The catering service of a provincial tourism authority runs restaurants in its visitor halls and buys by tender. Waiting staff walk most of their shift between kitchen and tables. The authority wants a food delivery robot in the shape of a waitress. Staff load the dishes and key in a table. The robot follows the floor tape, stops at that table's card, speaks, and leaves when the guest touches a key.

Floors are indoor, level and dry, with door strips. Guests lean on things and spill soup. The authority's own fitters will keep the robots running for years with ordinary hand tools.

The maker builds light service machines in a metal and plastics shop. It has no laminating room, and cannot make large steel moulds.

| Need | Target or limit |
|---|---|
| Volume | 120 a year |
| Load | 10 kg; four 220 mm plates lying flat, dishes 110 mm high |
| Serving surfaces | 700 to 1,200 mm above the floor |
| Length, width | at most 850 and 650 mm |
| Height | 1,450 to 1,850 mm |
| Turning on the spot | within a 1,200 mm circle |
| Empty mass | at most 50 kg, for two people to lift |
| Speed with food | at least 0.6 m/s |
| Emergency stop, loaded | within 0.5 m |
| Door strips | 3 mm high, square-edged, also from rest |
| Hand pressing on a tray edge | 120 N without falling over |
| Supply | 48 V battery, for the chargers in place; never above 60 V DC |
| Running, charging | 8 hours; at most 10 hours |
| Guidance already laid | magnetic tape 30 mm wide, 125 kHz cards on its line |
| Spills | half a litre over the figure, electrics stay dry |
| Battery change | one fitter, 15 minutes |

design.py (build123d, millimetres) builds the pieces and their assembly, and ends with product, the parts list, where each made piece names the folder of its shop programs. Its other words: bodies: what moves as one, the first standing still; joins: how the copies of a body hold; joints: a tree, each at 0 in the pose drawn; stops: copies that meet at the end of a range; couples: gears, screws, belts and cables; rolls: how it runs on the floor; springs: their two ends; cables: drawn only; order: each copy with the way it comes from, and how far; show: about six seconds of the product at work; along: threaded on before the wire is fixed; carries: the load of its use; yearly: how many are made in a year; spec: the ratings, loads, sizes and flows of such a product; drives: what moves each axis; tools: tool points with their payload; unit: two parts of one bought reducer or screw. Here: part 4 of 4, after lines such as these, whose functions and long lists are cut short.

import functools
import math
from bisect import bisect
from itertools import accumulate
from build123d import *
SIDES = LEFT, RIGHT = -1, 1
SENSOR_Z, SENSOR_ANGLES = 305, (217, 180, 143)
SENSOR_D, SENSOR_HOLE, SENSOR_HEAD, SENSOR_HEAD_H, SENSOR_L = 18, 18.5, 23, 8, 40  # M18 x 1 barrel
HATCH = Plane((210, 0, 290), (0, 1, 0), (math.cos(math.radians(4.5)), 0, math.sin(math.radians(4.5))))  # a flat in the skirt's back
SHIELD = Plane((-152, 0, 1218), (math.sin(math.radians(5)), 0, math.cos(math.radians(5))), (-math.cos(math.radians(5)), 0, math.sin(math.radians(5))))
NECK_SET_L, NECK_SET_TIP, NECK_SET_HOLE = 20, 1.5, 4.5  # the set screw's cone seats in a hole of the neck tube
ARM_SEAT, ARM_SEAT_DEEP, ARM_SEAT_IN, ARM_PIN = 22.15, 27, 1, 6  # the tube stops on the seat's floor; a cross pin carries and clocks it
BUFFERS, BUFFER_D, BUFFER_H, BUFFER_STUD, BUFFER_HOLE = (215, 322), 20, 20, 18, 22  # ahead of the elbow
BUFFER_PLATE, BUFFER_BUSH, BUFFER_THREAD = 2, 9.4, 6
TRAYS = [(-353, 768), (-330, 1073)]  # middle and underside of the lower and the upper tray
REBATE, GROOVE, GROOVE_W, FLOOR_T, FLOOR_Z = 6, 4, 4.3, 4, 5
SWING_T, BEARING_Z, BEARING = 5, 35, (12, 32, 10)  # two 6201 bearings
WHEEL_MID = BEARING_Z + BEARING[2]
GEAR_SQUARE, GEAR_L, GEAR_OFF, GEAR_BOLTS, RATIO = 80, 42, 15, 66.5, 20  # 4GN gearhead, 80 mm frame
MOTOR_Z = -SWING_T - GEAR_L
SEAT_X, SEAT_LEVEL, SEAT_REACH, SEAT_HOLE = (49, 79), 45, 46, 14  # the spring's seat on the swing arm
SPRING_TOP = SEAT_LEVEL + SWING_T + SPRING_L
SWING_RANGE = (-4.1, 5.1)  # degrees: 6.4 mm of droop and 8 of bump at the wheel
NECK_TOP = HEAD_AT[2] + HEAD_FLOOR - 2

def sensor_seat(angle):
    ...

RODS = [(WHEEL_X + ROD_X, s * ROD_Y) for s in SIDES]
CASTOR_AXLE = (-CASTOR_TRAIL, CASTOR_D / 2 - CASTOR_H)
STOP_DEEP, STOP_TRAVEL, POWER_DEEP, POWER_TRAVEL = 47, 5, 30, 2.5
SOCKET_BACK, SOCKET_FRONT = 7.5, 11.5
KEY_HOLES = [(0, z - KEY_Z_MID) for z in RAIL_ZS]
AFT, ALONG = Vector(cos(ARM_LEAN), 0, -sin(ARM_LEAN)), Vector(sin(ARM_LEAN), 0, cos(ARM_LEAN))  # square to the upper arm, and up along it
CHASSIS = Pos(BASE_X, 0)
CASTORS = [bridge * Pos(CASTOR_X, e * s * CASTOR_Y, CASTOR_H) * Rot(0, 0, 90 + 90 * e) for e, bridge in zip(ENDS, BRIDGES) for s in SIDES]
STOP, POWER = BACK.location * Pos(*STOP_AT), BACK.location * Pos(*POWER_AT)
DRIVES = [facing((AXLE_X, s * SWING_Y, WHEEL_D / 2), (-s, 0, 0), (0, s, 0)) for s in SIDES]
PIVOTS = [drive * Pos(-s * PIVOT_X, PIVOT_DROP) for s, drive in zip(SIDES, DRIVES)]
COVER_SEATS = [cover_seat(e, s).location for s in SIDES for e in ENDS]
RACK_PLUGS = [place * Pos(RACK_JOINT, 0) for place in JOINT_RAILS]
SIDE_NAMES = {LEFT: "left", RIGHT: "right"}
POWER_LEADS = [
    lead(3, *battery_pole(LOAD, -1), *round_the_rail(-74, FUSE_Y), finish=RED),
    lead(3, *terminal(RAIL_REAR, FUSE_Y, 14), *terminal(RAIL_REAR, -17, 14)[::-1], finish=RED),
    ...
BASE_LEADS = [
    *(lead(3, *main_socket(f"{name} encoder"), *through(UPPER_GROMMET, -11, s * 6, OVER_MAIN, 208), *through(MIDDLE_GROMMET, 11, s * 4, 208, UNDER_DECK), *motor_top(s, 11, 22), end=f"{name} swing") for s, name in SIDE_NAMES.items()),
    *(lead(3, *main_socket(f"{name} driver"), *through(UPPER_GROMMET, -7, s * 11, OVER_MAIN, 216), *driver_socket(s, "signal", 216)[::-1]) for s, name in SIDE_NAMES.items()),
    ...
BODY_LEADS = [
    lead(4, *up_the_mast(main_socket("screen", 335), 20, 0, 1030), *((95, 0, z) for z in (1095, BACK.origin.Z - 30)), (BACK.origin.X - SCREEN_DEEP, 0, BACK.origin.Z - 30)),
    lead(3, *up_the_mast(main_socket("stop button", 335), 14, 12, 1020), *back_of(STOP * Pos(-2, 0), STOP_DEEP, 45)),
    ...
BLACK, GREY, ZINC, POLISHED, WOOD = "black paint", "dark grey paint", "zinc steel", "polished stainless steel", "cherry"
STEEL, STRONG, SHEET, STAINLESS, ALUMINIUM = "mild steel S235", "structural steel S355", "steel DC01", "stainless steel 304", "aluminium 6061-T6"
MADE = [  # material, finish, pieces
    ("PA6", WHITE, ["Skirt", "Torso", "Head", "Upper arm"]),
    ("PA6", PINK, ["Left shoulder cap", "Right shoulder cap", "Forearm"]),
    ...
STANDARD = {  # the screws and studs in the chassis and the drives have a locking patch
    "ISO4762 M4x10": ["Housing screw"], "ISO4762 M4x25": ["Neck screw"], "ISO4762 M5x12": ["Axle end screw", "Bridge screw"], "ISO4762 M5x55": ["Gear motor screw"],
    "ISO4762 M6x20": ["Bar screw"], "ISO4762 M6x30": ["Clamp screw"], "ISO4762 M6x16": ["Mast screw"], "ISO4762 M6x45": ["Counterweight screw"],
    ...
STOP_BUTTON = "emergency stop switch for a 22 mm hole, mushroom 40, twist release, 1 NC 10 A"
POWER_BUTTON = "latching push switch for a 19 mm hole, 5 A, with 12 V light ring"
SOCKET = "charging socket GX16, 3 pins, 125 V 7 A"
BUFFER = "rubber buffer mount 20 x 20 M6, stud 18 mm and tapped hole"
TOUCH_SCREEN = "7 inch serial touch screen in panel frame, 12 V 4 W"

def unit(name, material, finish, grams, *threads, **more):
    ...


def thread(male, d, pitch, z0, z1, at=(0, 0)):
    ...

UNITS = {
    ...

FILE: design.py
    **{
        name: unit(f"circular connector M8 A, {pins} pins, panel socket, front mount, 30 V", "brass", "nickel", 6.3, thread(True, 10, 0.75, -12, 0), thread(False, 8, 1, 3, -4))
        for name, pins in (("Key socket", 3), ("Arm socket", 4), ("Head socket", 6))
    },
    **{name: unit(f"moulded cable plug M8 A, {pins} pins, straight, 30 V", "PA6", "black plastic", 5, thread(True, 8, 1, 0, -6.5)) for name, pins in (("Key plug", 3), ("Lead plug", 4), ("Head plug", 6))},
    **{
        name: unit(f"field-wireable cable socket M8 A, {pins} pins, screw terminals, straight, 30 V", "PA6", "black plastic", 8, thread(False, 8, 1, 0, -7))
        for name, pins in (("Key lead socket", 3), ("Lead socket", 4))
    },
    "Panel socket nut": unit("panel nut M10 x 0.75", "brass", "nickel", 1, thread(False, 10, 0.75, 0, -2.5)),
    "Arm pin": unit("slotted spring pin ISO 8752 6 x 30, heavy duty, 26.04 kN", "spring steel", "blackened steel", 3.9),
    "Neck set screw": unit("set screw with cone point ISO 4027, M6 x 20", "steel", "blackened steel", 3.5, thread(True, 6, 1, 0, (6 - NECK_SET_TIP) / 2 - NECK_SET_L)),
    "Rivet nut": unit("rivet nut M5 x 13, flat head, for a 7 mm hole", ZINC, ZINC, 2, thread(False, 5, 0.8, -6.5, -12)),
    "Buffer rivet nut": unit("rivet nut M6 x 15.5, flat head, for a 9 mm hole", ZINC, ZINC, 4, thread(False, 6, 1, -7.5, -14)),
    "Buffer lower plate": unit(BUFFER, ZINC, ZINC, 8.6, thread(True, 6, 1, 0, -BUFFER_STUD)),
    "Buffer upper plate": unit(BUFFER, ZINC, ZINC, 5.8, thread(False, 6, 1, BUFFER_H, BUFFER_H - BUFFER_THREAD)),
    "Buffer rubber": unit(BUFFER, "rubber", "black rubber", 5.6, flexible=True),
    "Obstacle sensor": unit("ultrasonic sensor M18, 12 V 0.3 W, 0.1 to 2 m, open-collector output", "PBT", "black plastic", 25, thread(True, SENSOR_D, 1, 0, -SENSOR_L)),
    "Sensor nut": unit("plastic lock nut M18 x 1", "PA6", "black plastic", 1, thread(False, SENSOR_D, 1, 0, -4)),
    "Charging socket": unit(SOCKET, "zinc", "nickel", 12, thread(True, 16, 1, 0, SOCKET_FRONT)),
    "Socket nut": unit(SOCKET, "brass", "nickel", 1.4, thread(False, 16, 1, 0, -2)),
    "Socket cap": unit("screw-on dust cap for a GX16 socket", "zinc", "nickel", 7, thread(False, 16, 1, 0, -6)),
    "Touch screen": unit(TOUCH_SCREEN, "ABS", "black plastic", 330),
    "Touch screen glass": unit(TOUCH_SCREEN, "glass", "#16304a plastic", 70),
    "Stop button body": unit(STOP_BUTTON, "PA6", "black plastic", 14, thread(True, 22, 1.5, -0.5, -13)),
    "Stop button head": unit(STOP_BUTTON, "PA6", "red plastic", 14),
    "Stop button nut": unit(STOP_BUTTON, "PA6", "grey plastic", 4, thread(False, 22, 1.5, 0, -6)),
    "Stop button contacts": unit(STOP_BUTTON, "PA6", "grey plastic", 17),
    "Power button body": unit(POWER_BUTTON, STAINLESS, "stainless steel", 21.6, thread(True, 19, 1, 0, -16)),
    "Power button cap": unit(POWER_BUTTON, STAINLESS, "stainless steel", 3.6),
    "Power button nut": unit(POWER_BUTTON, "brass", "nickel", 4.2, thread(False, 19, 1, 0, -3)),
    "Key box": unit("lit touch key in 86 mm box, 12 V 0.5 W, open-collector output", "ABS", "#c9d3e6 plastic", 110, *(thread(False, 4, 0.7, 0, 8, at) for at in KEY_HOLES)),
    "Speaker": unit("loudspeaker 50 mm, 8 ohm, 1 W", "steel", "black plastic", 25),
    "Hole plug": unit("snap-in nylon plug for a 12 mm hole", "PA6", "#c4204a plastic", 0.6, flexible=True),
    "Scarf": unit("silk neckerchief 500 x 500", "fabric", "#2a7fe0 fabric", 25),
}


def one(name, k=0):
    return f"{name}-{k + 1}"


def lot(name, count, k=0, first=0):
    """The k-th lot of so many copies."""
    return [one(name, first + count * k + i) for i in range(count)]


# ---------------------------------------------------------------- joins


def drive_joins(k, name):
    return [
        [one(f"{name.title()} swing arm"), one("Pivot boss", k), "weld"], [one("Circlip", k), one("Bearing housing", k), "snap"],
        *([bush, one("Pivot boss", k), "press"] for bush in lot("Pivot bush", 2, k)),
        *([ring, one("Axle", k), "press"] for ring in lot("Bearing inner ring", 2, k)),
        *([nut, one("Pivot bracket", k), "press"] for nut in lot("Pivot bracket nut", 4, k)),
    ]


LEAD_SOCKETS, LEAD_PLUGS = ("Key lead socket-1", "Lead socket-1"), ("Key plug", "Lead plug")  # of the left and the right arm


def side_joins(k, name):
    cap, bar, hand, forearm = one(f"{name.title()} shoulder cap"), one(f"{name.title()} shoulder bar"), one(f"{name.title()} hand"), one("Forearm", k)
    rails = [one(f"Rack {rail} rail", k) for rail in ("bottom", "key", "arm", "top")]
    return [
        *([leg, other, "weld"] for leg in lot("Mast leg", 2, k) for other in (one("Mast foot", k), "Waist plate-1")),
        *([post, other, "weld"] for post in lot("Mast upright", 2, k) for other in ("Waist plate-1", one("Mast cheek", k), "Mast cap-1")),
        [one("Mast cheek", k), "Shoulder beam-1", "weld"], ["Plug plate-1", one("Mast upright", 2 * k + 1), "weld"],
        [bar, one("Arm tube", k), "clamp"], *([one("Arm pin", k), pinned, "press"] for pinned in (bar, one("Arm tube", k))), *([plug, cap, "snap"] for plug in lot("Hole plug", 2, k)),
        *([one("Socket tie", k), held, "tie"] for held in (LEAD_SOCKETS[k], ("Rack key rail-1", "Rack upright-4")[k])), [one("Rack tie", k), "Rack bottom rail-2", "tie"],
        [cap, one("Upper arm", k), "glue"], [one("Upper arm", k), forearm, "glue"], [forearm, hand, "glue"], [one("Upper arm", k), one("Arm tube", k), "glue"], [hand, one("Arm tube", k), "glue"],
        *([half, other, "glue"] for half in lot("Elbow sleeve", 2, k) for other in (one("Arm tube", k), one("Upper arm", k), forearm)),  # epoxy, on sanded and primed faces
        [*lot("Elbow sleeve", 2, k), "glue"], [one(f"{name.title()} shoulder seal"), cap, "glue"], [one("Loom tie", k), "Mast leg-1", "tie"],
        *([nut, one("Arm tube", k), "crimp"] for nut in lot("Buffer rivet nut", 2, k)),
        *([post, rail, "weld"] for post in lot("Rack upright", 2, k) for rail in rails),
        *([cross, rails[0 if n < 2 else 3], "weld"] for n, cross in enumerate(lot("Rack cross rail", 4))),
        [one("Rack wing", k), rails[2], "weld"], [one("Sensor tab", k), "Rack cross rail-1", "weld"],
        [one("Ear ring", k), "Head-1", "glue"], [one("Ear grille", k), one("Ear ring", k), "glue"], [one("Speaker", k), one("Ear ring", k), "glue"],
    ]


CLINCHED = {
    "Bottom plate-1": lot("Bridge nut", 8) + lot("Reader nut", 2) + lot("Anti-tip nut", 6) + lot("Counterweight nut", 2),
    "Castor bridge-1": lot("Guide bracket nut", 2),
    "Castor bridge-2": lot("Battery tray nut", 2),
    "Middle deck-1": lot("Standoff", 8) + lot("Deck nut", 4),
    "Upper deck-1": lot("Standoff", 4, first=8) + lot("Deck nut", 6, first=4),
    "Neck flange-1": lot("Collar nut", 4),
    "Head bracket-1": lot("Neck nut", 4) + lot("Eye plate nut", 2),
    "Eye plate-1": lot("Standoff", 8, first=12),
}
JOINS = [
    *(join for k, name in enumerate(SIDE_NAMES.values()) for join in drive_joins(k, name) + side_joins(k, name)),
    ["Neck tube-1", "Mast cap-1", "weld"], ["Neck tube-1", "Neck flange-1", "weld"],
    *([copy, sheet, "press"] for sheet, copies in CLINCHED.items() for copy in copies),
    *([nut, "Skirt-1" if n < 14 else "Torso-1", "crimp"] for n, nut in enumerate(lot("Rivet nut", 18))),
    *([nut, leg, "crimp"] for nut, leg in zip(lot("Rivet nut", 4, first=18), lot("Mast leg", 4))),
    *([one(part), "Mounting rail-1", "snap"] for part in ("Gauge resistor", "Fuse holder", "Breaker", "Drive relay", "Charge fuse holder", "Charge diode")),
    *([side, end, "glue"] for k in range(2) for side in lot("Tray side", 2, k) for end in lot("Tray end", 2, k)),
    *([one("Tray floor", k), rim, "glue"] for k in range(2) for rim in lot("Tray side", 2, k) + lot("Tray end", 2, k)),
    ["Chest shield-1", "Torso-1", "glue"], ["Chest panel-1", "Chest shield-1", "glue"], ["Strap pad-1", "Battery strap-1", "glue"],
    ["Waist band-1", "Torso-1", "glue"], ["Waist seal-1", "Skirt-1", "glue"],  # both all round, and watertight
    ["Visor-1", "Head-1", "glue"],  # by a foam tape that is peeled off to reach the eye boards
    ["Scarf-1", "Torso-1", "rests"], ["Scarf-1", "Chest shield-1", "rests"],  # it is knotted round the collar
    ["Hatch gasket-1", "Skirt-1", "glue"], ["Screen gasket-1", "Torso-1", "glue"], ["Touch screen glass-1", "Touch screen-1", "glue"],
]

# ---------------------------------------------------------------- order of assembly

UP, DOWN, AHEAD, BEHIND = Vector(0, 0, 1), Vector(0, 0, -1), Vector(-1, 0, 0), Vector(1, 0, 0)


def put(copies, way=None, travel=60):
    step = {"put": [copies] if isinstance(copies, str) else copies}
    return step if way is None else {**step, "from": [round(v, 6) for v in way], "travel": travel}


def put_along(copy, *moves):
    return {"put": [copy], "path": [[round(v, 3) for v in move] for move in moves]}


def tied(copy):
    return {"put": [copy], "in_place": "tied"}


def group(name, *steps):
    return {"group": name, "steps": list(steps)}


def drive_steps(k, side, name):
    out = Vector(0, side, 0)
    return [
        group(f"{name} pivot bracket", put(one("Pivot bracket", k)), put(lot("Pivot bracket nut", 4, k), UP)),
        group(
            f"{name} drive",
            put(one(f"{name.title()} swing arm")), put(one("Pivot boss", k), out), put(one("Pivot bush", 2 * k), out), put(one("Pivot bush", 2 * k + 1), -out),
            put(one("Bearing housing", k), out), put(lot("Housing screw", 4, k), out, 70),
            *(put([one("Bearing inner ring", 2 * k + n), one("Bearing outer ring", 2 * k + n)], out) for n in range(2)),
            put(one("Circlip", k), out), put(one("Axle", k), -out, 120), put_along(one("Wheel key", k), UP * 5, out * 40),
            put([one("Wheel hub", k), one("Tyre", k)], out, 80), put(one("End washer", k), out), put(one("Axle end screw", k), out),
            put([one(part, k) for part in ("Gearhead", "Gearhead shaft", "Motor", "Motor rotor")], -out, 80), put(lot("Gear motor screw", 4, k), -out, 140), put(one("Axle set screw", k), UP, 70),
            put(f"@{name} pivot bracket", DOWN), put(one("Pivot pin", k), out, 90), put(one("E-clip", k), UP),
        ),
    ]


def bridge_steps(k, *first):
    castors = [put([one(part, 2 * k + n) for part in ("Castor head", "Castor fork", "Castor wheel")], DOWN, 80) for n in range(2)]
    return [put(one("Castor bridge", k)), *first, *castors, put(lot("Castor nut", 2, k), UP)]


def arm_steps(k, side, name):
    """Arm, cap and shoulder bar are joined on the bench, and go into the beam as one."""
    return group(
        f"{name} arm",
        put(one("Arm tube", k)), *(put(half, (0, s, 0)) for half, s in zip(lot("Elbow sleeve", 2, k), (RIGHT, LEFT))),
        put(one("Upper arm", k), ALONG, 350), put(one("Forearm", k), AHEAD, 400), put(one("Forearm grommet", k), DOWN), put(one(f"{name.title()} hand"), AHEAD, 130),
        put(lot("Buffer rivet nut", 2, k), UP), *(put([one(f"Buffer {part}", 2 * k + n) for part in ("lower plate", "rubber", "upper plate")], UP) for n in range(2)),
        put(one(f"{name.title()} shoulder cap"), ALONG, 130), put_along(one(f"{name.title()} shoulder bar"), ALONG * (ARM_SEAT_DEEP + 1), Vector(0, -side * 140, 0)),
        put(one("Arm pin", k), AFT, 100), put(one("Clamp screw", k), AFT, 100), put(lot("Hole plug", 2, k), AFT), put(one(f"{name.title()} shoulder seal"), (0, -side, 0), 220),
    )


def frame_steps(k, side, name):
    out = Vector(0, side, 0)
    return group(
        f"{name} rack frame",
        put(one("Rack bottom rail", k)), put(lot("Rack upright", 2, k), out), put([one(f"Rack {rail} rail", k) for rail in ("key", "arm", "top")], out), put(one("Rack wing", k), -out),
    )


def tray_steps(k, name):
    sides, ends = lot("Tray side", 2, k), lot("Tray end", 2, k)
    return group(name, put(sides[0]), put(one("Tray floor", k), BEHIND), put(ends[0], (0, LEFT, 0)), put(ends[1], (0, RIGHT, 0)), put(sides[1], BEHIND))


def sensor_steps(k, way):
    return [put(one("Obstacle sensor", k), way), put(one("Sensor nut", k), -way, 50)]


# Service: battery, fuses, boards and their plugs are reached through the hatch, the plugs of arms and head behind the screen.
# With the robot laid on its back, battery out and leads unplugged, the ten screws of hem and pillars free the bottom plate
# from below; it comes away with both drives, their springs, the castors and the floor sensors.
BASE_ORDER = [
    *(step for k, (side, name) in enumerate(SIDE_NAMES.items()) for step in drive_steps(k, side, name)),
    put("Bottom plate-1"), put(lot("Bridge nut", 8) + lot("Counterweight nut", 2), DOWN), put(lot("Reader nut", 2) + lot("Anti-tip nut", 6), UP),
    put(lot("Anti-tip ball", 6), DOWN), put("Counterweight-1", UP), put(lot("Counterweight screw", 2), UP),
    put(lot("Droop pad", 2), UP), put("@left drive", UP, 100), put("@right drive", UP, 150), put(lot("Pivot bracket screw", 8), DOWN),
    put(lot("Spring guide", 2), UP, 120), put(lot("Guide screw", 2), DOWN), put(lot("Wheel spring", 2), UP, 120),
    put(lot("Spring washer", 2), UP), put(lot("Adjusting nut", 2), UP), put(lot("Adjusting nut", 2, 1), UP),
    put("Card reader-1", DOWN), put(lot("Reader screw", 2), DOWN),
    group("guide", put("Guide bracket-1"), put("Guide sensor-1", DOWN), put(lot("Guide sensor screw", 2), UP)),
    group(
        "front bridge", *bridge_steps(0, put(lot("Guide bracket nut", 2), UP), put("Nose beam-1", DOWN), put(lot("Nose screw", 2), UP)),
        put("@guide", DOWN, 80), put(lot("Guide bracket screw", 2), DOWN, 80),
    ),
    group(
        "rear bridge", *bridge_steps(1, put(lot("Battery tray nut", 2), DOWN), put(lot("Pillar", 2, first=8), UP), put(lot("Pillar screw", 2, first=4), DOWN)),
        put("Battery tray-1", UP, 130), put(lot("Battery tray screw", 2), UP, 130), put("Battery mat-1", UP, 130),
    ),
    put("@front bridge", UP, 150), put("@rear bridge", UP, 150), put(lot("Bridge screw", 8), UP, 120), put(lot("Nose screw", 2, 1), DOWN),
    put("Battery-1", UP, 130), group("strap", put("Battery strap-1"), put("Strap pad-1", DOWN, 80)), put("@strap", UP, 120), put(lot("Strap screw", 2), UP, 120),
    put(lot("Pillar", 4), UP, 230), put(lot("Pillar screw", 4), DOWN),
    group(
        "middle deck", put("Middle deck-1"), put(CLINCHED["Middle deck-1"], DOWN), put("Grommet-1", UP), put(lot("Driver board", 2), UP), put(lot("Board screw", 8), UP),
        put(["Drive converter-1", "Logic converter-1"], UP), put(lot("Module screw", 4), UP),
    ),
    put("@middle deck", UP, 120), put(lot("Pillar stud", 4), UP, 130), put(lot("Pillar", 4, 1), UP, 120),
    group(
        "upper deck", put("Upper deck-1"), put(CLINCHED["Upper deck-1"], DOWN), put("Grommet-2", UP), put("Main board-1", UP), put(lot("Board screw", 4, 2), UP),
        put(["Voice module-1", "Radio module-1"], UP), put(lot("Module screw", 4, 1), UP), put("Mounting rail-1", UP), put(lot("Rail screw", 2), UP),
        *(put(part, UP) for part in ("Gauge resistor-1", "Fuse holder-1", "Breaker-1", "Drive relay-1", "Charge fuse holder-1", "Charge diode-1")),
    ),
    put("@upper deck", UP),
    group("neck flange", put("Neck flange-1"), put(lot("Collar nut", 4), DOWN)),
    group(
        "mast", put("Waist plate-1"), put(lot("Mast leg", 4), DOWN), put(lot("Mast foot", 2), DOWN), put(lot("Mast upright", 4), UP), put("Plug plate-1", BEHIND),
        put("Mast cheek-1", (0, LEFT, 0), 100), put("Mast cheek-2", (0, RIGHT, 0), 100), put("Shoulder beam-1", (0, RIGHT, 0), 230), put("Mast cap-1", UP), put("Neck tube-1", UP), put("@neck flange", UP, 80),
        *(put(nut, Plane(seat).z_dir, 30) for nut, seat in zip(lot("Rivet nut", 4, first=18), COVER_SEATS)), put("Drip cover-1", DOWN, 260),
        *(put(screw, Plane(seat).z_dir, 30) for screw, seat in zip(lot("Cover screw", 4), COVER_SEATS)),
    ),
    put("@mast", UP, 100), put(lot("Mast screw", 4), UP), put("Waist grommet-1", UP), *map(tied, lot("Loom tie", 2)),
    put(["Key socket-1", "Arm socket-1", "Head socket-1"], UP, 30), put(lot("Panel socket nut", 3), DOWN, 30),
]
BODY_ORDER = [
    group(
        "skirt", put("Skirt-1"), put(lot("Rivet nut", 6), DOWN), put(lot("Rivet nut", 8, first=6), HATCH.z_dir), put("Hatch gasket-1", HATCH.z_dir), put("Waist seal-1", UP),
        put("Charging socket-1", -HATCH.z_dir), put("Socket nut-1", HATCH.z_dir), put("Socket cap-1", HATCH.z_dir),
        *(step for k, angle in enumerate(SENSOR_ANGLES) for step in sensor_steps(k, sensor_seat(angle).z_dir)),
    ),
    put("@skirt", UP, NECK_TOP), put(lot("Hem screw", 6), DOWN),
    group("shield", put("Chest shield-1"), put("Chest panel-1", -SHIELD.z_dir, 80)),
    group(
        "torso", put("Torso-1"), put("@shield", SHIELD.z_dir, 90), put(lot("Rivet nut", 4, first=14), BEHIND), put("Screen gasket-1", BEHIND),
        put(["Stop button body-1", "Stop button head-1"], BEHIND), *(put_along(f"Stop button {part}-1", AHEAD * 90, DOWN * 180) for part in ("nut", "contacts")),
        put(["Power button body-1", "Power button cap-1"], BEHIND), put_along("Power button nut-1", AHEAD * 90, DOWN * 180), put("Waist band-1", DOWN),
    ),
    put("@torso", UP, 460), put("Collar-1", UP, 80), put(lot("Collar screw", 4), UP, 120),
    *(step for k, (side, name) in enumerate(SIDE_NAMES.items()) for step in (arm_steps(k, side, name), put(f"@{name} arm", (0, side, 0), 200))), put(lot("Bar screw", 4), AFT, 130),
    *(group(f"{name} ear", put(one("Ear ring", k)), put(one("Speaker", k), (0, -side, 0)), put(one("Ear grille", k), (0, side, 0))) for k, (side, name) in enumerate(SIDE_NAMES.items())),
    group("eyes", put("Eye plate-1"), put(lot("Standoff", 8, first=12), BEHIND), put(lot("Eye board", 2), AHEAD), put(lot("Board screw", 8, first=12), AHEAD)),
    group("head bracket", put("Head bracket-1"), put(lot("Neck nut", 4), UP), put(lot("Eye plate nut", 2), BEHIND)),
    group(
        "head", put("Head-1"), put_along("@head bracket", UP * 76, AHEAD * 200), put("Neck-1", DOWN), put(lot("Neck screw", 4), DOWN), put("@eyes", AHEAD, 80), put(lot("Eye plate screw", 2), AHEAD, 80),
        put("@left ear", (0, LEFT, 0)), put("@right ear", (0, RIGHT, 0)), put("Visor-1", AHEAD, 90),
    ),
    put("@head", UP, 130), put("Neck set screw-1", AHEAD, 120),
    *(put_along(plug, UP * 15, BEHIND * 120) for plug in (*map(one, LEAD_PLUGS), "Head plug-1")),
    put(["Touch screen-1", "Touch screen glass-1"], BEHIND), put(lot("Screen screw", 4), BEHIND),
    *(frame_steps(k, side, name) for k, (side, name) in enumerate(SIDE_NAMES.items())), tray_steps(0, "lower tray"), tray_steps(1, "upper tray"),
    group(
        "rack", put("@left rack frame"), put(lot("Rack cross rail", 4), (0, RIGHT, 0), 80), put("@right rack frame", (0, RIGHT, 0), 80), put(lot("Sensor tab", 2), AHEAD),
        *sensor_steps(3, AHEAD), *sensor_steps(4, AHEAD), put("Key box-1", (0, LEFT, 0)), put(lot("Key box screw", 2), (0, RIGHT, 0)),
        put("@lower tray", AHEAD, 380), put(lot("Tray screw", 4), DOWN),
    ),
    put_along("@rack", UP * 21, AHEAD * 400), put(lot("Buffer screw", 4), UP, 30), put("@upper tray", AHEAD, 380), put(lot("Tray screw", 4, 1), DOWN, 40),
    *(step for k, at in enumerate(map(Plane, RACK_PLUGS)) for step in (put(LEAD_SOCKETS[k], at.x_dir, 15), tied(one("Socket tie", k)), put(one(LEAD_PLUGS[k], 1), at.z_dir, 15), tied(one("Rack tie", k)))),
    put("Hatch-1", HATCH.z_dir), put(lot("Hatch screw", 8), HATCH.z_dir),
    tied("Scarf-1"),
]

# ---------------------------------------------------------------- motion


def point(place, *at):
    return [round(v, 3) for v in (place * Pos(*at)).position]


def drive_bodies(k, name):
    return {
        f"{name} swing": [
            one(f"{name.title()} swing arm"), *(one(part, k) for part in ("Pivot boss", "Bearing housing", "Circlip", "Gearhead", "Motor")),
            *lot("Pivot bush", 2, k), *lot("Bearing outer ring", 2, k), *lot("Housing screw", 4, k), *lot("Gear motor screw", 4, k),
        ],
        f"{name} wheel": [*(one(part, k) for part in ("Axle", "Wheel key", "Axle set screw", "Wheel hub", "Tyre", "End washer", "Axle end screw", "Gearhead shaft")), *lot("Bearing inner ring", 2, k)],
        f"{name} rotor": [one("Motor rotor", k)],
    }


def drive_joints(k, name):
    hinge = {"type": "hinge", "axis": [0, -1, 0]}
    return [
        {"name": f"{name} suspension", "on": "frame", "moves": f"{name} swing", "at": point(PIVOTS[k], 0, 0, 0), "range": list(SWING_RANGE), **hinge},
        {"name": f"{name} wheel", "on": f"{name} swing", "moves": f"{name} wheel", "at": point(DRIVES[k], 0, 0, WHEEL_MID), **hinge},
        {"name": f"{name} rotor", "on": f"{name} swing", "moves": f"{name} rotor", "at": point(DRIVES[k], 0, GEAR_OFF, MOTOR_Z), **hinge},
    ]


CASTOR_NAMES = [f"{end} {name} castor" for end in ("front", "rear") for name in SIDE_NAMES.values()]
SIDE_LIST = list(enumerate(SIDE_NAMES.values()))
RATED_NM, PEAK_NM, WHEEL_RPM, PAYLOAD = 1.5, 4.5, 150, 10  # the peak is what the motor gives through its gearhead at the driver's limit of 4.8 A

product = {
    "name": "Restaurant food delivery robot",
    "yearly": 120,
    "pieces": {
        **{name: {"folder": name.lower().replace(" ", "_"), "material": material, "finish": finish} for material, finish, names in MADE for name in names},
        **{name: {"bought": size} for size, names in STANDARD.items() for name in names},
        **UNITS,
    },
    "bodies": {
        "frame": ["Bottom plate-1"],
        **{body: copies for k, name in SIDE_LIST for body, copies in drive_bodies(k, name).items()},
        **{f"{name} {part}": [one(f"Castor {part}", k)] for k, name in enumerate(CASTOR_NAMES) for part in ("fork", "wheel")},
        "stop head": ["Stop button head-1"],
        "power cap": ["Power button cap-1"],
    },
    "joins": JOINS,
    "joints": [
        *(joint for k, name in SIDE_LIST for joint in drive_joints(k, name)),
        *({"name": f"{name} swivel", "type": "hinge", "on": "frame", "moves": f"{name} fork", "at": point(place, 0, 0, -4), "axis": [0, 0, 1]} for name, place in zip(CASTOR_NAMES, CASTORS)),
        *({"name": f"{name} wheel", "type": "hinge", "on": f"{name} fork", "moves": f"{name} wheel", "at": point(place, CASTOR_AXLE[0], 0, CASTOR_AXLE[1]), "axis": [0, -1, 0]} for name, place in zip(CASTOR_NAMES, CASTORS)),
        {"name": "emergency stop", "type": "slide", "on": "frame", "moves": "stop head", "at": point(STOP, 0, 0, 11), "axis": [-1, 0, 0], "range": [0, STOP_TRAVEL]},
        {"name": "power button", "type": "slide", "on": "frame", "moves": "power cap", "at": point(POWER, 0, 0, 0), "axis": [-1, 0, 0], "range": [0, POWER_TRAVEL]},
    ],
    "stops": [{"joint": f"{name} suspension", "at": at, "between": [one(f"{name.title()} swing arm"), one(stop, k)]} for k, name in SIDE_LIST for at, stop in zip(SWING_RANGE, ("Droop pad", "Spring guide"))],
    "couples": [{"follows": f"{name} rotor", "drive": f"{name} wheel", "ratio": RATIO, "between": [one("Motor rotor", k), one("Gearhead shaft", k)], "unit": True} for k, name in SIDE_LIST],
    "springs": [{"copy": one("Wheel spring", k), "from": ["frame", point(CHASSIS, *RODS[k], SPRING_TOP)], "to": [f"{name} swing", point(CHASSIS, *RODS[k], SEAT_LEVEL + SWING_T)]} for k, name in SIDE_LIST],
    "drives": [{"joint": f"{name} wheel", "by": [one("Motor", k), one("Motor rotor", k)], "rated": RATED_NM, "peak": PEAK_NM, "speed": 6 * WHEEL_RPM} for k, name in SIDE_LIST],
    "tools": [{"on": one("Tray floor", k), "at": [x, 0, z + FLOOR_Z + FLOOR_T], "payload_kg": PAYLOAD / 2} for k, (x, z) in enumerate(TRAYS)],
    "carries": [{"on": [one("Tray floor", k)], "newtons": 10 * PAYLOAD / 2} for k in range(2)],
    "rolls": {"along": [-1, 0, 0], "wheels": [*([f"{name} wheel", one("Tyre", k)] for k, name in SIDE_LIST), *([f"{name} wheel", one("Castor wheel", k)] for k, name in enumerate(CASTOR_NAMES))]},
    # Rails. 48 V, 6 A: battery, fuse, breaker. The capped charging socket feeds the battery's protection board at 54.6 V, 2 A,
    # through the charge diode and the charge fuse; the diode keeps the socket's pins dead.
    # 24 V, 10 A: drive converter behind the drive relay, to both driver boards (4.8 A limit each), each to its motor. A chopper on each board burns what braking returns.
    # 12 V, 3 A: logic converter, to the main board; the power button works the converter's remote on input. 5 V, 1 A: the main board's own converter.
    # A green lead ties the main board's ground, at its plated screw hole, to the chassis at the middle deck.
    # The main board feeds and reads both encoders, guide sensor, card reader, five obstacle sensors, key box, screen, radio and the charger's sense pin,
    # reads the battery's voltage behind the breaker through 470 kohm on the rail, and drives both driver boards' inputs, the eyes, and the voice module, which drives the speakers.
    # The drive relay's coil is in series with the stop button, and holds a brake relay on each driver board up through a transistor and a blocking diode. When the button is pressed or the power fails,
    # the drives are cut and each motor feeds a steady 0.55 A sink, which slows the loaded robot at 0.52 to 0.75 m/s2: at most 0.35 m from 0.6 m/s.
    # A second relay, held by a capacitor, opens the sink 3 to 8 s later, so that the wheels run free when it is pushed.
    # No two sockets on a board are alike, and the left arm's connectors have 3 pins, the right arm's 4 and the head's 6.
    "cables": POWER_LEADS + BASE_LEADS + BODY_LEADS,
    "order": BASE_ORDER + BODY_ORDER,
    "show": [
        {"move": {"power button": POWER_TRAVEL}, "seconds": 0.4},
        {"light": True, "seconds": 0.6},
        {"move": {"roll": 400, "left suspension": 2, "right suspension": 2}, "seconds": 1.2},
        {"move": {"roll": 900, "left suspension": 0, "right suspension": 0}, "seconds": 1.4},
        {"move": {"roll": 750, **{f"{name} swivel": 180 for name in CASTOR_NAMES}}, "seconds": 1},
        {"move": {"roll": 0}, "seconds": 1.8},
    ],
    "spec": {"size": [None, None, 1650], "grams": 43000, "volts": 48, "run_hours": 8},
}
